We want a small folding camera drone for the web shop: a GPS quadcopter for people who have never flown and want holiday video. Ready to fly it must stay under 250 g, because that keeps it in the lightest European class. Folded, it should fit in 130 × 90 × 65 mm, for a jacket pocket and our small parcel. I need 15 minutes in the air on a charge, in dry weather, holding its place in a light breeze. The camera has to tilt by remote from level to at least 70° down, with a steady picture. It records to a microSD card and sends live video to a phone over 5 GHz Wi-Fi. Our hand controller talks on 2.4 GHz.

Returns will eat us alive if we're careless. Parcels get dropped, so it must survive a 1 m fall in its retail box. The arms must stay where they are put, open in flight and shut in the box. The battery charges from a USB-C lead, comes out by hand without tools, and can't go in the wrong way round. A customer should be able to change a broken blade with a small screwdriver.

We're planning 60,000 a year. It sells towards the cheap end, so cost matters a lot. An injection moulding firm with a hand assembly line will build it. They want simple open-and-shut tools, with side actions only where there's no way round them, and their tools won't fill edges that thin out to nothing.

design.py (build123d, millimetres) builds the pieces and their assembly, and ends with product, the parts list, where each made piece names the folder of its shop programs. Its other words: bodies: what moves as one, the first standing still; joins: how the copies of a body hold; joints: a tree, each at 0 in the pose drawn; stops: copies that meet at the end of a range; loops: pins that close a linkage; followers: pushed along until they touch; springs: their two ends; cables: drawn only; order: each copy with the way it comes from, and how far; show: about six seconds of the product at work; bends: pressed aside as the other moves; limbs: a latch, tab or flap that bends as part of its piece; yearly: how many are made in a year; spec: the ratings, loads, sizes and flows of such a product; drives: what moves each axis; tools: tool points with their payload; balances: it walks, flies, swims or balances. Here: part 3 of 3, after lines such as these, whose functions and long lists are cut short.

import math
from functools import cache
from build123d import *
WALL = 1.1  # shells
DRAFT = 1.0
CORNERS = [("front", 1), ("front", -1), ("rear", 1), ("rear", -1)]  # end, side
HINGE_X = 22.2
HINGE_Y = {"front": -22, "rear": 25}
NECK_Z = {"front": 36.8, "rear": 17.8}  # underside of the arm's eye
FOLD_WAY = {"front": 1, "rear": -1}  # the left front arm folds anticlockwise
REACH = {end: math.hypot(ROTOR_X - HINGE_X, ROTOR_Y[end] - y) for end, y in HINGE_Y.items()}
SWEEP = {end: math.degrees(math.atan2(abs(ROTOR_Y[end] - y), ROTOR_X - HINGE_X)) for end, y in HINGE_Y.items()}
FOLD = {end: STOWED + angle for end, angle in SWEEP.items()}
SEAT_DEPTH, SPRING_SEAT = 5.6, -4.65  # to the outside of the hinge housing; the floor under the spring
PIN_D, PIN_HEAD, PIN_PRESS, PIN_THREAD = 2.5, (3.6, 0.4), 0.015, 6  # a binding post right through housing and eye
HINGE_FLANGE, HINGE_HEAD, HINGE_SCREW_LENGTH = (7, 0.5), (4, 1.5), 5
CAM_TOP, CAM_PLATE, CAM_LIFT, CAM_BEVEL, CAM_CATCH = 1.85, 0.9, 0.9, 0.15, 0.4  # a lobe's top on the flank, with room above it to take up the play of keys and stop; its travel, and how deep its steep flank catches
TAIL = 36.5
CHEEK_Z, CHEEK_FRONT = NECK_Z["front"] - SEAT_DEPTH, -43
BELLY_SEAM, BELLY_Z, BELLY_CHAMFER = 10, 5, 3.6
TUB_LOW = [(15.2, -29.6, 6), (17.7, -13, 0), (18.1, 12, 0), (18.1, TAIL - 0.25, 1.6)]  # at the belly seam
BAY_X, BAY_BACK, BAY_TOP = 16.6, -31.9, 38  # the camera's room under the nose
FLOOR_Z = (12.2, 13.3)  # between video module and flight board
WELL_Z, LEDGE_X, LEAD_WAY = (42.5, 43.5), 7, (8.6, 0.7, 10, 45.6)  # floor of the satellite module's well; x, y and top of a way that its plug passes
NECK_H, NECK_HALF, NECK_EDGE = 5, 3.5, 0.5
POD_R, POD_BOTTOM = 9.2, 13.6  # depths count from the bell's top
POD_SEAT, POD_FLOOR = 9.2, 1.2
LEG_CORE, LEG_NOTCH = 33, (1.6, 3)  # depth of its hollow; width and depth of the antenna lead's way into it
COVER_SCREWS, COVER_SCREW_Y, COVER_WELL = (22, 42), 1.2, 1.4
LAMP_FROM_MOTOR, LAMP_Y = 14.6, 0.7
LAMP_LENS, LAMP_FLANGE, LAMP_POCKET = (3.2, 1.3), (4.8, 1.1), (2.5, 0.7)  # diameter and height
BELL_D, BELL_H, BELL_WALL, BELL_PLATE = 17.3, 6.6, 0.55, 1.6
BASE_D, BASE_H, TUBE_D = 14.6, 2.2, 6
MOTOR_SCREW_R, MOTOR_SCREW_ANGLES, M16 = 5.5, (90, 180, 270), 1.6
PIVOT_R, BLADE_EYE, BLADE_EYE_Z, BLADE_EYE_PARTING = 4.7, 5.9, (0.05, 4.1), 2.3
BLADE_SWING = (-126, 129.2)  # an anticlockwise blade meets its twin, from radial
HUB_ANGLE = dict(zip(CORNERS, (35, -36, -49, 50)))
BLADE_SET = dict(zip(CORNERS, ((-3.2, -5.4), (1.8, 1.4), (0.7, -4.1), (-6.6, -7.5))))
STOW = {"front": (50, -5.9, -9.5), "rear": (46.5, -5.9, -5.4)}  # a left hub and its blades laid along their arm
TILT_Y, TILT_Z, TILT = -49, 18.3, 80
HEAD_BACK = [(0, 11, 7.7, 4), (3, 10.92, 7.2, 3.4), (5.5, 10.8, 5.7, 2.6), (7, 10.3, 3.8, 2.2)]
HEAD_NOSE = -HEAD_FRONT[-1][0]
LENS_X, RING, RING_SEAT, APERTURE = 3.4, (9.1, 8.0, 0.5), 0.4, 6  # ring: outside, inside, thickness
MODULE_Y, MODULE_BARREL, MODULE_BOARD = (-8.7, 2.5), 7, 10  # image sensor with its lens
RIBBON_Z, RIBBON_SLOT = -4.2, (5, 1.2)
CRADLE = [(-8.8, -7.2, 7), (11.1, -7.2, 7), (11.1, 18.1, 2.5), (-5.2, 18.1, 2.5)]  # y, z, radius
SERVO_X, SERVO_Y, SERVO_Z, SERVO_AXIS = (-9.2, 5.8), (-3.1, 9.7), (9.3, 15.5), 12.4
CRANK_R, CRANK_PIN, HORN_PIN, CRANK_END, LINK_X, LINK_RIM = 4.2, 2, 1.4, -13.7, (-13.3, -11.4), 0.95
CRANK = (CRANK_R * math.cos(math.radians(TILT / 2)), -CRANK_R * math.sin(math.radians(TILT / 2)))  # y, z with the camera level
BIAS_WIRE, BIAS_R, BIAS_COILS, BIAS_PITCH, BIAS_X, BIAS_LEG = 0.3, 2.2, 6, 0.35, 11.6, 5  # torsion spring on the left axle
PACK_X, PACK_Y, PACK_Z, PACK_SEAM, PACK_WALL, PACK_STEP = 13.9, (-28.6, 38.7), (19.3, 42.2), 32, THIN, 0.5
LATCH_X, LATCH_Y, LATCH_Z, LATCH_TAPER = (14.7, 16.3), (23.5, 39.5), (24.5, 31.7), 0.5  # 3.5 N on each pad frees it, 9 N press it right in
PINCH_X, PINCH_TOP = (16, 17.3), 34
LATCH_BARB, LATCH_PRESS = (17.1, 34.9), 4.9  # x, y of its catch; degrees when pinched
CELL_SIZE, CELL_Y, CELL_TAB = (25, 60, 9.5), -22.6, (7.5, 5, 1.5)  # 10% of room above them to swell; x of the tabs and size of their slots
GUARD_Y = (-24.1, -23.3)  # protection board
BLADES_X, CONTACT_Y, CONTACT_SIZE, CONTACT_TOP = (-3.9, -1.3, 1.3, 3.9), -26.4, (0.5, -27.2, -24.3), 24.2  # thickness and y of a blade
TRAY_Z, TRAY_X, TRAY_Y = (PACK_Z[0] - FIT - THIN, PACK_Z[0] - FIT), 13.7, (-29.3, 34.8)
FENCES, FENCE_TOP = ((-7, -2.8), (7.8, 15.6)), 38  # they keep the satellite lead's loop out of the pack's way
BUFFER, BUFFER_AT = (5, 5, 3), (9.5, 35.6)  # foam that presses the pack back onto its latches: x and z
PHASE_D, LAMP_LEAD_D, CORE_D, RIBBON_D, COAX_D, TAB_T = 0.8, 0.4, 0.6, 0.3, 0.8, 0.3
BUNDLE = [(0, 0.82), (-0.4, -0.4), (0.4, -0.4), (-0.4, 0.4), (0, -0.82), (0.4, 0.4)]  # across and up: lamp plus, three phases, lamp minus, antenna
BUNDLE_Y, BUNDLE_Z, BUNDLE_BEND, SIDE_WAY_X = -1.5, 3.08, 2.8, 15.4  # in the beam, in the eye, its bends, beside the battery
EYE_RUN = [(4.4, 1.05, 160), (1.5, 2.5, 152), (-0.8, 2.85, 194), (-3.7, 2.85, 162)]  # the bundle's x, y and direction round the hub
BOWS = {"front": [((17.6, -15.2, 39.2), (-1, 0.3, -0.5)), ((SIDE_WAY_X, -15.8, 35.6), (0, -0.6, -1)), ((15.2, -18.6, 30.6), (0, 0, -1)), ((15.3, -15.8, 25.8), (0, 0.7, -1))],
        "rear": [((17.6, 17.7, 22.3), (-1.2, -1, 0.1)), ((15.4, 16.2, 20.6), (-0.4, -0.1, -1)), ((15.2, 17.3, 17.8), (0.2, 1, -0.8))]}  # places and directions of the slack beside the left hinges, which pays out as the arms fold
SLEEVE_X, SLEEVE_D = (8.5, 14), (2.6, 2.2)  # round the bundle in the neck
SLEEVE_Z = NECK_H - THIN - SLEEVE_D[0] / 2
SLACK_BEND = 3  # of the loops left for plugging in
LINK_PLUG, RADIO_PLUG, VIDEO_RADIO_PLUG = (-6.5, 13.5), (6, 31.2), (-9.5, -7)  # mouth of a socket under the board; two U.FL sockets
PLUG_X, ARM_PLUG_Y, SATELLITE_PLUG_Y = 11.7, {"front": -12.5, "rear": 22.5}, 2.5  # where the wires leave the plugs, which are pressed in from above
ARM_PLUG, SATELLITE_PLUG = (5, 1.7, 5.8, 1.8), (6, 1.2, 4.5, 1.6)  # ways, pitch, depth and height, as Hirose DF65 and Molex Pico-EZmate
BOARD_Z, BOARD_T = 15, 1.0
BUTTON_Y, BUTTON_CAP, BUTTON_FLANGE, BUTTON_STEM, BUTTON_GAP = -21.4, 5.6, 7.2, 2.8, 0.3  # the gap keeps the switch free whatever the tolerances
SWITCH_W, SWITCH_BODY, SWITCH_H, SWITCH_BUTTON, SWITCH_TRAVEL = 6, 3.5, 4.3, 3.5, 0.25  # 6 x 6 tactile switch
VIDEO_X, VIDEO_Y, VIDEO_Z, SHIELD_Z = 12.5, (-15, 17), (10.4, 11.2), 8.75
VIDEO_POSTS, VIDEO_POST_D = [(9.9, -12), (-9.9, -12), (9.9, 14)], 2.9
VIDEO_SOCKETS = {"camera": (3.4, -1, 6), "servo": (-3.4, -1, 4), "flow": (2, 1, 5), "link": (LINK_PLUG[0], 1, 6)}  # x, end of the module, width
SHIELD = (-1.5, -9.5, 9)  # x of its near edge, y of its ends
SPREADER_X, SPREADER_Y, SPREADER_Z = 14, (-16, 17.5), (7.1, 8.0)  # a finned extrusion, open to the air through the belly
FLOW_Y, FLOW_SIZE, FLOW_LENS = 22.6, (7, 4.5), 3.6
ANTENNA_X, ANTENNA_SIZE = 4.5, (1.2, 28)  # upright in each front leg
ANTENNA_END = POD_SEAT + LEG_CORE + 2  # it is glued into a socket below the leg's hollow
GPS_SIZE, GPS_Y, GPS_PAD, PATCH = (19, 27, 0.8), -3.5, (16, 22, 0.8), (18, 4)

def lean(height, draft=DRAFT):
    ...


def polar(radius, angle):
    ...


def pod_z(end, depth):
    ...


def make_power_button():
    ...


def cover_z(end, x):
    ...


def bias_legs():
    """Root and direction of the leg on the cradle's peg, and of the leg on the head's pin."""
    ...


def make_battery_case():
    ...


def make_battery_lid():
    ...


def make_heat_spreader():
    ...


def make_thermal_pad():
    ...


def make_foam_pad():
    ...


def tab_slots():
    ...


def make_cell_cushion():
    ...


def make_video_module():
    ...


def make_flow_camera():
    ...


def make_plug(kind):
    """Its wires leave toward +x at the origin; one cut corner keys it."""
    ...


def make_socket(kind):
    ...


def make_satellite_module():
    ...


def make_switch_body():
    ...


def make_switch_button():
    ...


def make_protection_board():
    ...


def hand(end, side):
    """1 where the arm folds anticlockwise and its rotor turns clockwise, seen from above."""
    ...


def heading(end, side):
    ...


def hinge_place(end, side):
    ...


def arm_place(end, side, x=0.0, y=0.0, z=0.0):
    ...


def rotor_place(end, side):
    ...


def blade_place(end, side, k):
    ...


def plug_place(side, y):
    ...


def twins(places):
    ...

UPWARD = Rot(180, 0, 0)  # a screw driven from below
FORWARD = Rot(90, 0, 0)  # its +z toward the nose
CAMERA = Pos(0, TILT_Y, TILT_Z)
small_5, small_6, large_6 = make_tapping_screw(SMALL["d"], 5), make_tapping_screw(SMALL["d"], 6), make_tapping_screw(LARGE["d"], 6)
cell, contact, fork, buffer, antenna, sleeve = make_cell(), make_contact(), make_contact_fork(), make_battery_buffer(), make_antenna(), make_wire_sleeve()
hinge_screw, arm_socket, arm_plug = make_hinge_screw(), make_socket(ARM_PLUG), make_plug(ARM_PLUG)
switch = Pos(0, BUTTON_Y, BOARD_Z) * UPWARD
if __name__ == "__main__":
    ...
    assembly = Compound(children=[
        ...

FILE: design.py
        *[plug_place(side, ARM_PLUG_Y[end]) * arm_socket for end, side in CORNERS],  # Arm socket
        *[plug_place(side, ARM_PLUG_Y[end]) * arm_plug for end, side in CORNERS],  # Arm plug
        plug_place(1, SATELLITE_PLUG_Y) * make_socket(SATELLITE_PLUG),  # Satellite socket-1
        plug_place(1, SATELLITE_PLUG_Y) * make_plug(SATELLITE_PLUG),  # Satellite plug-1
        switch * make_switch_body(),  # Switch body-1
        switch * make_switch_button(),  # Switch button-1
        Pos(0, BUTTON_Y, BELLY_Z) * make_power_button(),  # Power button-1
        Location() * make_video_module(),  # Video module-1
        Pos((SHIELD[0] + VIDEO_X - 1) / 2, sum(SHIELD[1:]) / 2, SPREADER_Z[1]) * make_thermal_pad(),  # Thermal pad-1
        Location() * make_heat_spreader(),  # Heat spreader-1
        *[Pos(x, y, SPREADER_Z[0]) * UPWARD * small_5 for x, y in VIDEO_POSTS],  # Spreader screw
        Pos(0, FLOW_Y, BELLY_Z + WALL) * make_flow_camera(),  # Flow camera-1
        *[arm_place("front", side, REACH["front"] + ANTENNA_X, 0, pod_z("front", ANTENNA_END)) * antenna for side in (1, -1)],  # Antenna
        Pos(0, GPS_Y, WELL_Z[1]) * make_foam_pad(),  # Foam pad-1
        Pos(0, GPS_Y, WELL_Z[1] + GPS_PAD[2]) * make_satellite_module(),  # Satellite module-1
        Location() * make_battery_case(),  # Battery case-1
        Location() * make_battery_lid(),  # Battery lid-1
        Location() * make_protection_board(),  # Protection board-1
        *[Pos(x, 0, 0) * fork for x in BLADES_X],  # Contact fork
        *[Pos(x, BAY_BACK + WALL - lean(z - CHEEK_Z), z) * Rot(DRAFT - 90, 0, 0) * buffer for x, z in twins([BUFFER_AT])],  # Battery buffer
        Pos(0, CELL_Y, PACK_Z[0] + PACK_WALL + CELL_SIZE[2]) * FORWARD * make_cell_cushion(),  # Cell cushion-1
        *[Pos(0, CELL_Y, PACK_Z[0] + PACK_WALL + k * CELL_SIZE[2]) * cell for k in (0, 1)],  # Cell
    ])


# ---------------------------------------------------------------- the product

def copies(name, count, first=1):
    return [f"{name}-{k}" for k in range(first, first + count)]


def made(name, material, finish):
    return {name: {"folder": name.lower().replace(" ", "_"), "material": material, "finish": finish}}


def bought(name, what, material, finish, grams, **more):
    return {name: {"bought": what, "material": material, "finish": finish, "grams": grams, **more}}


def point(place):
    return [round(v, 3) for v in place.position]


def tapped(x, y, z0, z1, male=False):
    return {"male": male, "d": M16, "pitch": 0.35, "from": [round(x, 3), round(y, 3), z0], "to": [round(x, 3), round(y, 3), z1]}


SLATE, BLACK = "#4d5568 plastic", "#1c1b21 plastic"
MOTOR = "brushless outrunner motor 1503, 2900 KV, 7.4 V, 4 A, with two 682 ball bearings"
SERVO = "micro servo 2 g, 200:1, 0.015 N m, 3.3 to 5 V, with pin horn"
SWITCH = "tactile switch 6 x 6 x 4.3, surface mount, 1.6 N"
CONNECTOR = "battery blade connector, 4 ways, 2.6 pitch, 8 A a blade"
GUARD = "2S lithium protection and charging board 16 A, with thermistor, fuse, blade socket and USB-C"
ARM_CONNECTOR = "keyed wire-to-board connector, mated from above, 5 ways, 1.7 pitch, 4 A"
SATELLITE_CONNECTOR = "keyed wire-to-board connector, mated from above, 6 ways, 1.2 pitch, 1.5 A"
UP, DOWN = [0, 0, 1], [0, 0, -1]
LIMBS = [f"{end} {'left' if side > 0 else 'right'}" for end, side in CORNERS]
BLADE_COPIES = [copies("Clockwise blade", 2), copies("Anticlockwise blade", 2), copies("Anticlockwise blade", 2, 3), copies("Clockwise blade", 2, 3)]

pieces = {
    **made("Upper shell", "PC-ABS", SLATE), **made("Lower body", "PC-ABS", SLATE), **made("Top panel", "PC-ABS", SLATE), **made("Belly cover", "PC-ABS", SLATE),
    **made("Battery tray", "PC-ABS", SLATE), **made("Power button", "ABS", SLATE), **made("Foot", "rubber NBR", "black rubber"),
    **{name: entry for limb in LIMBS for part, material in (("arm", "PA6-GF30"), ("cover", "PC-ABS")) for name, entry in made(f"{limb.capitalize()} {part}", material, SLATE).items()},
    **made("Detent cam", "acetal (POM)", BLACK), **made("Detent spring", "spring steel", "steel"), **made("Lamp lens", "PC", "clear"),
    **made("Clockwise blade", "PA6-GF30", "#33323d plastic"), **made("Anticlockwise blade", "PA6-GF30", "#33323d plastic"),
    **made("Camera front", "ABS", BLACK), **made("Camera back", "ABS", BLACK), **made("Cradle left", "ABS", BLACK), **made("Cradle right", "ABS", BLACK),
    **made("Lens ring", "aluminium 5052-H32", "aluminium"), **made("Push rod", "acetal (POM)", BLACK), **made("Damper", "silicone", "black rubber"),
    **made("Bias spring", "spring steel", "steel"), **made("Battery buffer", "foam", "black foam"),
    **made("Battery case", "PC-ABS V0", SLATE), **made("Battery lid", "PC-ABS V0", SLATE),
    **made("Flight board", "FR4", "green"), **made("Heat spreader", "aluminium 6063-T6", "black anodised"),
    **made("Thermal pad", "silicone", "#6fb4e0 plastic"), **made("Foam pad", "foam", "black foam"), **made("Cell cushion", "foam", "black foam"),
    "Shell screw": {"bought": "TAPPING 1.7x6"}, "Board screw": {"bought": "TAPPING 1.4x6"},
    "Motor screw": {"bought": "ISO7045 M1.6x3"},  # set with threadlocker
    **{f"{use} screw": {"bought": "TAPPING 1.4x5"} for use in ("Nose", "Belly", "Camera", "Cradle", "Cover", "Spreader")},
    **bought("Blade screw", "propeller shoulder screw M1.6, shoulder 2.2 x 3.8, with locking patch", "steel", "chrome", 0.2, threads=[tapped(0, 0, 0, -BELL_PLATE, True)]),
    **bought("Hinge pin", "binding post 2.5 x 10, tapped M1.6, knurled under its flat head", "stainless steel 304", "steel", 0.33, threads=[tapped(0, 0, SEAT_DEPTH + NECK_H, SEAT_DEPTH + NECK_H - PIN_THREAD)]),

    **bought("Hinge screw", "flanged cheese head screw M1.6 x 5, flange 7, with locking patch", "steel", "blackened steel", 0.35, threads=[tapped(0, 0, 0, -HINGE_SCREW_LENGTH, True)]),
    **bought("Motor base", MOTOR, "aluminium", "black anodised", 0.9, threads=[tapped(*tuple(polar(MOTOR_SCREW_R, a))[:2], -POD_SEAT, BASE_H - POD_SEAT) for a in MOTOR_SCREW_ANGLES]),
    **bought("Stator", MOTOR, "silicon steel", "dark grey steel", 1.4), **bought("Windings", MOTOR, "copper", "copper", 1.4),
    **bought("Bearing outer ring", MOTOR, "steel", "steel", 0.1), **bought("Bearing inner ring", MOTOR, "steel", "steel", 0.04),
    **bought("Bell", MOTOR, "steel", "chrome", 3.3, threads=[tapped(x, 0, 0, -BELL_PLATE) for x in (PIVOT_R, -PIVOT_R)]),
    **bought("Magnets", MOTOR, "neodymium", "nickel", 1.0), **bought("Motor shaft", MOTOR, "steel", "steel", 0.2), **bought("Shaft clip", MOTOR, "steel", "blackened steel", 0.012),
    **bought("Servo case", SERVO, "ABS", BLACK, 1.9), **bought("Servo horn", SERVO, "POM", "white plastic", 0.1),
    **bought("Camera module", "camera module 8 MP, 100 degree lens, 0.3 W, with ribbon and plug", "ABS", BLACK, 1.8),
    **bought("Lens window", "cover glass 7.9 x 0.4, coated", "glass", "clear", 0.05),
    **bought("Lamp", "LED lamp board 3.3 V 20 mA, with resistor and leads", "FR4", "white plastic", 0.1),
    **bought("Wire sleeve", "split cable sleeve with adhesive lining, 2.6 x 5.5 as closed", "polyolefin", BLACK, 0.01),
    **bought("Video module", "5 GHz Wi-Fi video module with microSD socket, 5 V 1.5 W", "FR4", "green plastic", 5.5),
    **bought("Flow camera", "optical flow camera module 3.3 V 0.1 W, with ribbon", "ABS", BLACK, 0.6),
    **bought("Antenna", "dual-band wire antenna 2.4 and 5 GHz, 1.2 x 28, with coaxial lead and U.FL plug", "copper", BLACK, 0.15),
    **bought("Satellite module", "GPS and GLONASS module with 18 mm patch and compass, 3.3 V 0.15 W", "ceramic", "#d9b48f plastic", 8),
    **bought("Switch body", SWITCH, "PA6", BLACK, 0.25), **bought("Switch button", SWITCH, "POM", "grey plastic", 0.025),
    **bought("Battery connector", CONNECTOR, "PA6", BLACK, 0.45), **bought("Contact blade", CONNECTOR, "brass", "gold", 0.1),
    **bought("Arm socket", ARM_CONNECTOR, "LCP", BLACK, 0.11), **bought("Arm plug", ARM_CONNECTOR, "PBT", "white plastic", 0.11),
    **bought("Satellite socket", SATELLITE_CONNECTOR, "LCP", BLACK, 0.06), **bought("Satellite plug", SATELLITE_CONNECTOR, "PBT", "white plastic", 0.06),
    **bought("Protection board", GUARD, "FR4", "green plastic", 3), **bought("Contact fork", GUARD, "phosphor bronze", "gold", 0.05, flexible=True),
    **bought("Cell", "lithium polymer pouch cell 952560, 3.7 V, 1600 mAh, 5 C, 10 C for 10 s", "aluminium foil", "aluminium", 30),  # 415 Wh/l, 2.1 g/cm3
}

pieces["Bias spring"]["flexible"] = True

head = ["Camera front-1", "Camera back-1", "Camera module-1", "Lens ring-1", "Lens window-1", *copies("Camera screw", 2)]
battery = ["Battery case-1", "Battery lid-1", "Protection board-1", *copies("Contact fork", 4), "Cell cushion-1", *copies("Cell", 2)]
bodies = {"frame": ["Lower body-1"], "camera": head, "horn": ["Servo horn-1"], "rod": ["Push rod-1"], "battery": battery, "button": ["Power button-1"], "plunger": ["Switch button-1"]}
joins = [
    ["Top panel-1", "Upper shell-1", "snap"],
    ["Foam pad-1", "Upper shell-1", "glue"], ["Satellite module-1", "Foam pad-1", "glue"],  # the pad is a double-sided foam tape
    ["Camera module-1", "Camera front-1", "glue"], ["Lens ring-1", "Camera front-1", "glue"], ["Lens window-1", "Camera front-1", "glue"],
    ["Servo case-1", "Cradle left-1", "glue"], ["Flow camera-1", "Belly cover-1", "glue"], ["Switch body-1", "Flight board-1", "solder"],
    ["Thermal pad-1", "Video module-1", "glue"],  # only tacky; the spreader squeezes it
    ["Battery lid-1", "Battery case-1", "weld"],
    ["Cell-1", "Battery case-1", "glue"], ["Cell-2", "Cell-1", "glue"], ["Cell cushion-1", "Cell-1", "glue"], ["Protection board-1", "Cell cushion-1", "glue"],  # double-sided tape
    *([contact, "Flight board-1", "solder"] for contact in copies("Contact blade", 4)),
    *([fork, "Protection board-1", "solder"] for fork in copies("Contact fork", 4)),
    *([socket, "Flight board-1", "solder"] for socket in [*copies("Arm socket", 4), "Satellite socket-1"]),
    *([antenna, arm, "glue"] for antenna, arm in zip(copies("Antenna", 2), ("Front left arm-1", "Front right arm-1"))),
    *([buffer, "Lower body-1", "glue"] for buffer in copies("Battery buffer", 2)),
    *([foot, holder, "glue"] for foot, holder in zip(copies("Foot", 4), ("Front left arm-1", "Front right arm-1", "Belly cover-1", "Belly cover-1"))),
    *([damper, "Lower body-1", "snap"] for damper in copies("Damper", 4)),
    *([damper, half, "press"] for damper, half in zip(copies("Damper", 4), ("Cradle left-1", "Cradle right-1") * 2)),  # its neck is squeezed into an open slot, between ball and head
]
crank_pin = CAMERA * Pos(sum(LINK_X) / 2, *CRANK)
joints = [
    {"name": "tilt", "type": "hinge", "on": "frame", "moves": "camera", "at": point(CAMERA), "axis": [1, 0, 0], "range": [0, TILT]},
    {"name": "servo", "type": "hinge", "on": "frame", "moves": "horn", "at": point(CAMERA * Pos(SERVO_X[0], 0, SERVO_AXIS)), "axis": [1, 0, 0], "range": [0, TILT]},
    {"name": "push rod", "type": "hinge", "on": "horn", "moves": "rod", "at": point(crank_pin * Pos(0, 0, SERVO_AXIS)), "axis": [1, 0, 0]},
    {"name": "battery", "type": "slide", "on": "frame", "moves": "battery", "at": [0, TAIL, PACK_SEAM], "axis": [0, 1, 0], "range": [0, TAIL - PACK_Y[0] + 4], "comes_out": True,
     "after": {"left latch": LATCH_PRESS, "right latch": LATCH_PRESS}, "holds_by": ["Battery case-1", "Upper shell-1"]},
    {"name": "power", "type": "slide", "on": "frame", "moves": "button", "at": [0, BUTTON_Y, BELLY_Z], "axis": UP, "range": [0, BUTTON_GAP + SWITCH_TRAVEL], "holds_by": "hand"},  # it falls back on its flange
    {"name": "switch", "type": "slide", "on": "frame", "moves": "plunger", "at": [0, BUTTON_Y, BOARD_Z - SWITCH_H], "axis": UP, "range": [0, SWITCH_TRAVEL]},
]
stops = [
    {"joint": "battery", "at": 0, "between": ["Battery lid-1", "Upper shell-1"]},
    {"joint": "power", "at": 0, "between": ["Power button-1", "Belly cover-1"]}, {"joint": "switch", "at": SWITCH_TRAVEL, "between": ["Switch button-1", "Switch body-1"]},
]
drives = [{"joint": "tilt", "by": ["Servo case-1", "Servo horn-1"], "rated": 0.008, "peak": 0.015, "speed": 60}]  # it turns the horn, which the head follows 1:1 by the push rod
followers = [{"joint": "switch", "between": ["Switch button-1", "Power button-1"], "toward": -1}]
springs = [{"copy": "Bias spring-1", **{key: [body, point(CAMERA * Pos(root + way * BIAS_LEG))] for key, body, (root, way) in zip(("from", "to"), ("frame", "camera"), bias_legs())}}]
arm_steps, stowed, folded = [], {}, {}

for k, ((end, side), limb, blades) in enumerate(zip(CORNERS, LIMBS, BLADE_COPIES)):
    n, way = k + 1, hand(end, side)
    arm, cover = f"{limb.capitalize()} arm-1", f"{limb.capitalize()} cover-1"
    fixed = [f"Motor base-{n}", f"Stator-{n}", f"Windings-{n}", *copies("Bearing outer ring", 2, 2 * k + 1)]
    turning = [f"Bell-{n}", f"Magnets-{n}", f"Motor shaft-{n}", f"Shaft clip-{n}", *copies("Bearing inner ring", 2, 2 * k + 1)]
    motor_screws, cover_screws = copies("Motor screw", 3, 3 * k + 1), copies("Cover screw", 2, 2 * k + 1)
    bodies[f"{limb} arm"] = [arm, cover, f"Lamp lens-{n}", f"Lamp-{n}", f"Wire sleeve-{n}", *fixed, *motor_screws, *cover_screws] + [f"Foot-{n}", f"Antenna-{n}"] * (end == "front")
    bodies[f"{limb} rotor"] = turning + copies("Blade screw", 2, 2 * k + 1)
    bodies[f"{limb} cam"] = [f"Detent cam-{n}"]
    joins += [[f"Hinge pin-{n}", "Lower body-1", "press"],
              [f"Lamp lens-{n}", cover, "glue"], [f"Lamp-{n}", f"Lamp lens-{n}", "glue"], [f"Wire sleeve-{n}", arm, "glue"]]  # hot melt relieves the wires there, and holds them up in the eye

    hub, *laid = (side * angle for angle in STOW[end])
    stowed[f"{limb} rotor"] = round(-way * (heading(end, side) + 180 + hub - HUB_ANGLE[end, side]) % 360, 1)
    stowed |= {f"{limb} blade {b + 1}": round(-way * math.remainder(angle - hub - 180 * b - BLADE_SET[end, side][b], 360), 1) for b, angle in enumerate(laid)}
    folded[f"{limb} fold"] = round(FOLD[end], 1)
    hinge = hinge_place(end, side)
    joints += [
        {"name": f"{limb} fold", "type": "hinge", "on": "frame", "moves": f"{limb} arm", "at": point(hinge), "axis": [0, 0, way], "range": [0, folded[f"{limb} fold"]],
         "holds_by": [f"Detent cam-{n}", arm], "lifted": True},  # the aircraft is folded in the hand
        {"name": f"{limb} detent", "type": "slide", "on": "frame", "moves": f"{limb} cam", "at": point(hinge), "axis": UP, "range": [-CAM_LIFT - 0.05, 0]},
        {"name": f"{limb} rotor", "type": "hinge", "on": f"{limb} arm", "moves": f"{limb} rotor", "at": point(rotor_place(end, side)), "axis": [0, 0, -way]},
    ]
    stops += [{"joint": f"{limb} fold", "at": at, "between": [arm, "Upper shell-1" if end == "front" else "Lower body-1"]} for at in (0, folded[f"{limb} fold"])]
    followers.append({"joint": f"{limb} detent", "between": [f"Detent cam-{n}", arm], "toward": 1})
    springs.append({"copy": f"Detent spring-{n}", "from": ["frame", point(hinge * Pos(0, 0, SPRING_SEAT))], "to": [f"{limb} cam", point(hinge * Pos(0, 0, CAM_TOP - CAM_PLATE))]})
    drives.append({"joint": f"{limb} rotor", "by": [f"Stator-{n}", f"Magnets-{n}"], "rated": 0.008, "peak": 0.011, "speed": 13500 * 6})  # at 3.5 A; hover takes 0.005 at 9300 rpm
    for b, copy in enumerate(blades):
        bodies[f"{limb} blade {b + 1}"] = [copy]
        joints.append({"name": f"{limb} blade {b + 1}", "type": "hinge", "on": f"{limb} rotor", "moves": f"{limb} blade {b + 1}", "at": point(blade_place(end, side, b)), "axis": [0, 0, -way],
                       "range": [round(swing + way * BLADE_SET[end, side][b], 1) for swing in BLADE_SWING], "holds_by": "load"})  # free on its shoulder screw; spin holds it out
    arm_steps.append({"group": f"{limb} arm", "steps": [
        {"put": [arm]}, *[{"put": [f"Antenna-{n}"], "from": UP, "travel": 40}] * (end == "front"),
        {"put": fixed + turning, "from": UP, "travel": 15}, {"put": motor_screws, "from": DOWN, "travel": 45 if end == "front" else 10},
        {"group": f"{limb} cover", "steps": [{"put": [cover]}, {"put": [f"Lamp lens-{n}"], "from": UP, "travel": 10}, {"put": [f"Lamp-{n}"], "from": UP, "travel": 10}]},
        {"put": [f"Wire sleeve-{n}"], "from": DOWN, "travel": 10},  # closed round all the leads, which are then laid into neck and eye
        {"put": [f"@{limb} cover"], "from": DOWN, "travel": 40}, {"put": cover_screws, "from": DOWN, "travel": 40}]})

for joint in joints:  # blades are laid along the arm before it folds, and the rear arms fold first, to let the legs pass
    if joint["name"].endswith(" fold"):
        end, flank, _ = joint["name"].split()
        joint["after"] = {name: value for name, value in stowed.items() if name.split()[1] == flank}
        if end == "front":
            joint["after"][f"rear {flank} fold"] = folded[f"rear {flank} fold"]

order = [
    *arm_steps,
    {"group": "head", "steps": [
        {"put": ["Camera front-1"]}, {"put": ["Camera module-1"], "from": [0, 1, 0], "travel": 15}, {"put": ["Camera back-1"], "from": [0, 1, 0], "travel": 15},
        {"put": copies("Camera screw", 2), "from": [0, 1, 0], "travel": 15}, {"put": ["Lens ring-1"], "from": [0, -1, 0], "travel": 5}, {"put": ["Lens window-1"], "from": [0, -1, 0], "travel": 5}]},
    {"group": "cradle", "steps": [
        {"put": ["Cradle left-1"]}, {"put": ["Bias spring-1"], "from": [-1, 0, 0], "travel": 20}, {"put": ["Servo case-1", "Servo horn-1"], "from": [-1, 0, 0], "travel": 20}, {"put": ["@head"], "from": [-1, 0, 0], "travel": 30},
        {"put": ["Push rod-1"], "from": [-1, 0, 0], "travel": 10}, {"put": ["Cradle right-1"], "from": [-1, 0, 0], "travel": 20}, {"put": copies("Cradle screw", 2), "from": [-1, 0, 0], "travel": 20},
        {"put": ["Damper-1", "Damper-3"], "from": [1, 0, 0], "travel": 12}, {"put": ["Damper-2", "Damper-4"], "from": [-1, 0, 0], "travel": 12}]},
    {"group": "board", "steps": [
        {"put": ["Flight board-1"]}, {"put": ["Battery connector-1", *copies("Contact blade", 4)], "from": UP, "travel": 10},
        {"put": [*copies("Arm socket", 4), "Satellite socket-1"], "from": UP, "travel": 10}, {"put": ["Switch body-1", "Switch button-1"], "from": DOWN, "travel": 10}]},
    {"group": "belly", "steps": [{"put": ["Belly cover-1"]}, {"put": ["Flow camera-1"], "from": UP, "travel": 12}, {"put": ["Power button-1"], "from": UP, "travel": 12}]},
    {"group": "battery", "steps": [
        {"put": ["Battery case-1"]},
        {"group": "cells", "steps": [
            {"put": ["Cell-1"]}, {"put": ["Cell-2"], "from": UP, "travel": 10}, {"put": ["Cell cushion-1"], "from": [0, -1, 0], "travel": 10}, {"put": ["Protection board-1", *copies("Contact fork", 4)], "from": [0, -1, 0], "travel": 10}]},
        {"put": ["@cells"], "from": UP, "travel": 25}, {"put": ["Battery lid-1"], "from": UP, "travel": 15}]},
    {"group": "roof", "steps": [
        {"put": ["Upper shell-1"]}, {"put": ["Foam pad-1"], "from": UP, "travel": 15}, {"put": ["Satellite module-1"], "from": UP, "travel": 15}, {"put": ["Top panel-1"], "from": UP, "travel": 15}]},
    {"put": ["Lower body-1"]}, {"put": copies("Battery buffer", 2), "from": [0, 1, 0], "travel": 8}, {"put": copies("Hinge pin", 4), "from": DOWN, "travel": 15},
    *({"put": copies(name, 4), "from": UP, "travel": 30} for name in ("Detent spring", "Detent cam")),
    *(step for k in reversed(range(4)) for step in (  # on the free spring the arm is 3.1 onto its pin, and its hub and teeth line the cam up; the screw draws it down, and keeps it without the roof
        {"put": [f"@{LIMBS[k]} arm"], "from": UP, "travel": 45}, {"put": [f"Hinge screw-{k + 1}"], "from": UP, "travel": 20})),
    {"put": ["@board"], "from": UP, "travel": 35}, {"put": copies("Arm plug", 4), "from": UP, "travel": 30},
    {"put": ["Battery tray-1"], "from": UP, "travel": 35}, {"put": copies("Board screw", 4), "from": UP, "travel": 35},
    {"put": ["@cradle"], "from": DOWN, "travel": 40},  # while the dampers' tails can be pulled from above; its leads hang outside until the video module is in
    {"put": ["Satellite plug-1"], "from": UP, "travel": 30},  # the roof waits beside the body on its lead
    {"put": ["@roof"], "from": UP, "travel": 35},  # the front arms stand half folded, clear of its stops
    {"put": copies("Shell screw", 4) + copies("Nose screw", 2), "from": DOWN, "travel": 40},
    {"put": ["Video module-1"], "from": DOWN, "travel": 15}, {"put": ["Thermal pad-1"], "from": DOWN, "travel": 10},
    {"put": ["Heat spreader-1"], "from": DOWN, "travel": 10}, {"put": copies("Spreader screw", 3), "from": DOWN, "travel": 12},
    {"put": ["@belly"], "from": DOWN, "travel": 15}, {"put": copies("Belly screw", 4), "from": DOWN, "travel": 15}, {"put": copies("Foot", 4), "from": DOWN, "travel": 6},
    {"put": copies("Clockwise blade", 4) + copies("Anticlockwise blade", 4), "from": UP, "travel": 12}, {"put": copies("Blade screw", 8), "from": UP, "travel": 12},
    {"put": ["@battery"], "from": [0, 1, 0], "travel": 70},
]


def station(body, at, way, place=Location()):
    here = (place * Pos(*at)).position
    return [body, [round(v, 2) for v in here], [round(v, 3) for v in ((place * Pos(*at) * Pos(*way)).position - here).normalized()]]


def cable(d, colour, *through):
    return {"d": d, "finish": f"{colour} plastic", "through": list(through)}


def beside(line, across, up):
    """Places and directions of one wire of a bundle whose middle runs through line, and starts level."""
    way = Vector(line[0][1]).normalized()
    rise, out = Vector(UP), []
    for at, following in line:
        following = Vector(following).normalized()
        if way.cross(following).length > 1e-6:
            rise = rise.rotate(Axis((0, 0, 0), way.cross(following)), way.get_angle(following))
        way = following
        out.append((Vector(at) + way.cross(rise) * across + rise * up, way))
    return out


def arm_wire(end, side, limb, k):
    """From motor, lamp or antenna along the arm, round its hub, and in a slack bow beside the battery to its plug."""
    (across, up), reach, lamp_x, plug_y, back = BUNDLE[k], REACH[end], REACH[end] - LAMP_FROM_MOTOR, ARM_PLUG_Y[end], (-1, 0, 0)
    if k == 5:
        z = pod_z(end, POD_SEAT + LEG_NOTCH[1] - 0.6)
        source = [((reach + ANTENNA_X, 0, pod_z(end, ANTENNA_END) + ANTENNA_SIZE[1]), UP), ((reach + ANTENNA_X - 2.6, 0, z), back),
                  ((reach - MOTOR_SCREW_R, 0, z - 0.8), back), ((reach - POD_R - 0.5, -0.8, z + 0.9), (-1, -0.2, 0.4))]
    elif k in (0, 4):
        source = [((lamp_x - 2, LAMP_Y + up / 2, cover_z(end, lamp_x) + LAMP_LENS[1] + LAMP_FLANGE[1] + 0.3), (-1, -0.3, 0.2))]
    else:
        source = [((reach - BASE_D / 2, 0.9 * (k - 2), pod_z(end, POD_SEAT - 0.7)), back)]
    middle = [((COVER_SCREWS[1] + 0.5, BUNDLE_Y, cover_z(end, COVER_SCREWS[1]) + 4.2), back), ((COVER_SCREWS[0] - 2, BUNDLE_Y, SLEEVE_Z + 0.8 * (end == "front")), back),
              *(((x, 0, SLEEVE_Z), back) for x in reversed(SLEEVE_X)), *(((x, y, BUNDLE_Z), polar(1, angle)) for x, y, angle in EYE_RUN)]
    out = [(((x - HINGE_X, y - HINGE_Y[end], z - NECK_Z[end])), way) for (x, y, z), way in BOWS[end]]  # beside the left hinge; turned below into the arm's own frame
    middle += [tuple(Vector(x, FOLD_WAY[end] * y, z).rotate(Axis.Z, SWEEP[end]) for x, y, z in stop) for stop in out]
    stops = [station(f"{limb} arm" if n < len(source) + len(middle) - len(out) else "frame", *((x, hand(end, side) * y, z) for x, y, z in stop), arm_place(end, side))
             for n, stop in enumerate(source + beside(middle, across, up))]
    if k == 5:
        tail = radio_lead() if side > 0 else video_lead()
    else:
        y, z = plug_y + side * ARM_PLUG[1] * (k - 2), BOARD_Z + BOARD_T + 0.9
        tail = [((SIDE_WAY_X, y, z + BUNDLE_BEND), DOWN)] * (end == "front") + [((PLUG_X + 0.3, y, z), back), ((PLUG_X, y, z), back)]
    return cable((LAMP_LEAD_D, *[PHASE_D] * 3, LAMP_LEAD_D, COAX_D)[k], ("red", "red", "black", "white", "black", "grey")[k],
                 *stops, *(station("frame", *((side * x, y, z) for x, y, z in stop)) for stop in tail))


def radio_lead():
    """Aft under the tray to the control radio."""
    (x, y), z = RADIO_PLUG, TRAY_Z[0] - 0.5
    return [((SIDE_WAY_X - 1, -12.8, 20.6), (-0.1, 0.6, -1)), *(((PLUG_X + 0.55, at, z), AFT) for at in (-7.4, 8)), ((x - 1.5, 17, z), AFT), ((x - 1.5, y - 6, z), AFT), ((x, y - 1, z), AFT)]


def video_lead():
    """Down past the board's edge and through the floor, laid in before the board."""
    x, y, z = -VIDEO_RADIO_PLUG[0], VIDEO_RADIO_PLUG[1], SOCKET_Z - 0.3
    return [((SIDE_WAY_X - 0.4, y - 2.5, 21), (0, 1, -1)), ((SIDE_WAY_X + 0.4, y, BOARD_Z + BOARD_T), DOWN), ((SIDE_WAY_X, y, FLOOR_Z[0]), (-0.2, 0, -1)), ((VIDEO_X, y, z), (-1, 0, 0)), ((x + 1, y, z), (-1, 0, 0))]


def cores(count):
    """Places across a flat lead, with their colours."""
    return [((k - (count - 1) / 2) * (CORE_D + 0.05), colour) for k, colour in enumerate(("red", "black", "white", "yellow", "blue", "green")[:count])]


def front_way(socket, across=0.0):
    """Down behind the cradle, in by the notch over the belly cover and under the switch, to the video module."""
    x, z = VIDEO_SOCKETS[socket][0] + across, FLOOR_Z[0] - 1.2
    return [station("frame", (x, BAY_BACK - 0.8, z + SLACK_BEND), DOWN), station("frame", (x, TUB_LOW[0][1], z), AFT),
            station("frame", (x, BUTTON_Y - 2, SOCKET_Z), AFT), station("frame", (x, VIDEO_Y[0], SOCKET_Z), AFT)]


def link_core(across, colour):
    """From the video module to the flight board, in a loop that lets the module be held aside while it is plugged."""
    (x, y), bend, far = LINK_PLUG, (LINK_Z - SOCKET_Z) / 2, VIDEO_Y[1] + 7.5
    return cable(CORE_D, colour, *(station("frame", (x + across, at, SOCKET_Z), AFT) for at in (VIDEO_Y[1], far)), station("frame", (x + across, far + bend, SOCKET_Z + bend), UP),
                 *(station("frame", (x + across, at, LINK_Z), AHEAD) for at in (far, y)))


def satellite_core(k, across, colour):
    """Out of the well and down the left flank in an S, whose 40 of slack let the roof stand beside the body."""
    x, y, r, z = SIDE_WAY_X, sum(LEAD_WAY[1:3]) / 2, SLACK_BEND + 0.5, GPS_Z - BUNDLE_BEND - 0.5
    front, back, plug = FENCES[0][0] + 2 + r, FENCES[1][1] - 1.5 - r, (SATELLITE_PLUG_Y + SATELLITE_PLUG[1] * (k - 2.5), BOARD_Z + BOARD_T + 0.9)
    loop = [(y + across, z, DOWN), (y - r, z - r - across, AHEAD), (front, z - r - across, AHEAD), (front - r + across, z - 2 * r, DOWN), (front, z - 3 * r + across, AFT),
            (back, z - 3 * r + across, AFT), (back + r + across, z - 4 * r, DOWN), (back, z - 5 * r - across, AHEAD), (plug[0] + r, z - 5 * r - across, AHEAD), (plug[0], plug[1] + BUNDLE_BEND, DOWN)]
    return cable(CORE_D, colour, *(station("frame", (at, y + across, GPS_Z), (1, 0, 0)) for at in (GPS_SIZE[0] / 2, x - BUNDLE_BEND)),
                 *(station("frame", (x, u, v), way) for u, v, way in loop), *(station("frame", (at, *plug), (-1, 0, 0)) for at in (x - BUNDLE_BEND, PLUG_X)))


def flow_ribbon():
    """Over the flow camera and back, so that the belly cover can be lifted aside."""
    x, back, top = VIDEO_SOCKETS["flow"][0], FLOW_Y + FLOW_SIZE[0] / 2, BELLY_Z + WALL + FLOW_SIZE[1] + 0.5
    return cable(RIBBON_D, "#c8842a", station("frame", (x, VIDEO_Y[1], SOCKET_Z), AFT), station("frame", (x, back - FLOW_SIZE[0] + 0.4, top), AFT), station("frame", (0, back + SLACK_BEND, top), AFT),
                 station("frame", (0, back + SLACK_BEND + 1.4, top - 1.4), DOWN), *(station("frame", (0, y, top - 2.8), AHEAD) for y in (back + SLACK_BEND, back)))


AFT, AHEAD, LINK_Z = [0, 1, 0], [0, -1, 0], BOARD_Z - 1.5
SOCKET_Z, GPS_Z = VIDEO_Z[0] - 0.75, WELL_Z[1] + GPS_PAD[2] + GPS_SIZE[2] / 2

# Supply: two cells, 7.4 V, through their protection board and two blades a pole to the flight board; 4.8 A in hover, 5.7 A on average, 14 A peak.
#   The fuse, the thermistor and the cut-off for short circuit and deep discharge are in the battery, which enters only one way up.
#   7.4 V: four sensorless three-phase drivers, each limited to 3.5 A (2.9 A rms in a wire) for 1.1 N of thrust; three AWG 26 wires go from its keyed 4 A plug to each motor.
#     Together they lose 1.4 W in hover and 2.5 W in the steepest climb or wind that the firmware flies; it allows full thrust, 6 W, for 10 s.
#   5 V, 1 A, stepped down on the flight board: video module by the link lead, and from there the tilt servo (0.3 A) by its three-way lead.
#   3.3 V, 0.4 A, from a second step-down converter: processor, inertial sensor, barometer, and the 20 dBm radio with its antenna in the left leg;
#     satellite module with compass by a six-way lead; a lamp in each arm by two leads in the arm's plug.
#   The camera and the flow camera take power and data by their ribbons from the video module, whose antenna stands in the right leg.
#   The button only signals: it enables both converters, which the processor then holds on.
#   The motors have no brake or encoder: the processor's stop line turns all drivers' outputs off, and pulling the battery cuts everything.
cables = [
    *(arm_wire(end, side, limb, k) for (end, side), limb in zip(CORNERS, LIMBS) for k in range(len(BUNDLE) - (end == "rear"))),
    cable(RIBBON_D, "#c8842a", station("camera", (LENS_X, MODULE_Y[1], RIBBON_Z), AFT, CAMERA), station("camera", (LENS_X, HEAD_BACK[-1][0] - 0.4, RIBBON_Z), AFT, CAMERA),
          station("frame", (LENS_X, CRADLE[2][0] - 0.6, -0.6), (0, 0.3, 1), CAMERA), station("frame", (LENS_X, CRADLE[2][0] + 2.2, 3.4), AFT, CAMERA),
          station("frame", (LENS_X, BAY_BACK - 1.2, TILT_Z + 0.6), DOWN), *front_way("camera")),
    *(cable(CORE_D, colour, *(station("frame", (x - 3, y, SERVO_AXIS + 0.6), AFT, CAMERA) for y in (SERVO_Y[1], BAY_BACK - 1 - SLACK_BEND - TILT_Y)),
            station("frame", (x - 3.2, BAY_BACK - 1, TILT_Z + SERVO_AXIS + 0.6 - SLACK_BEND), DOWN), *front_way("servo", x)) for x, colour in cores(3)),
    *(link_core(x, colour) for x, colour in cores(4)),
    flow_ribbon(),
    *(satellite_core(k, *core) for k, core in enumerate(cores(6))),
    *(cable(TAB_T, "silver", *(station("battery", (x, y, PACK_Z[0] + PACK_WALL + CELL_SIZE[2] + z), AFT) for y in (GUARD_Y[1], CELL_Y))) for x, z in tab_slots()),  # the cells' flat tabs, welded to the board
]

rotors = [f"{limb} rotor" for limb in LIMBS]
product = {
    "name": "Folding GPS camera quadcopter",
    "yearly": 60000,
    "pieces": pieces, "bodies": bodies, "joins": joins, "joints": joints, "stops": stops, "followers": followers, "springs": springs, "drives": drives,
    "loops": [{"between": ["rod", "camera"], "at": point(crank_pin), "axis": [1, 0, 0]}],
    "limbs": [{"name": f"{flank} latch", "of": "Battery case-1", "box": [[min(side * (LATCH_X[0] - 0.3), side * 18), LATCH_Y[0], LATCH_Z[0] - 0.5], [max(side * (LATCH_X[0] - 0.3), side * 18), LATCH_Y[1] + 1, PINCH_TOP + 1]],
               "at": [side * sum(LATCH_X) / 2, LATCH_Y[0], sum(LATCH_Z) / 2], "axis": [0, 0, side], "range": [0, LATCH_PRESS]} for flank, side in (("left", 1), ("right", -1))],
    "bends": [[fork, blade] for fork, blade in zip(copies("Contact fork", 4), copies("Contact blade", 4))],
    "cables": cables,
    "order": order,
    "balances": True,
    "tools": [{"on": "Camera front-1", "at": point(CAMERA * Pos(LENS_X, HEAD_NOSE, 0)), "payload_kg": 0}],  # the lens; no payload is rated
    "show": [
        {"move": {**dict.fromkeys(rotors, 1080), "tilt": TILT}, "seconds": 1.5, "steady": True},
        {"move": {**dict.fromkeys(rotors, 2160), "tilt": 0}, "seconds": 1.5, "steady": True},
        {"move": {name: value + 2160 * (name in rotors) for name, value in stowed.items()}, "seconds": 1},
        {"move": {name: value for name, value in folded.items() if name.startswith("rear")}, "seconds": 1},
        {"move": {name: value for name, value in folded.items() if name.startswith("front")}, "seconds": 1},
    ],
    "spec": {"grams": 216, "size": [None, None, 55], "volts": 7.4, "watts": 42, "run_hours": 0.25,  # the mean of a flight, which lands with a tenth of the charge left
             "loads": [{"on": base, "newtons": 1.1, "way": UP} for base in copies("Motor base", 4)]},  # full thrust
}
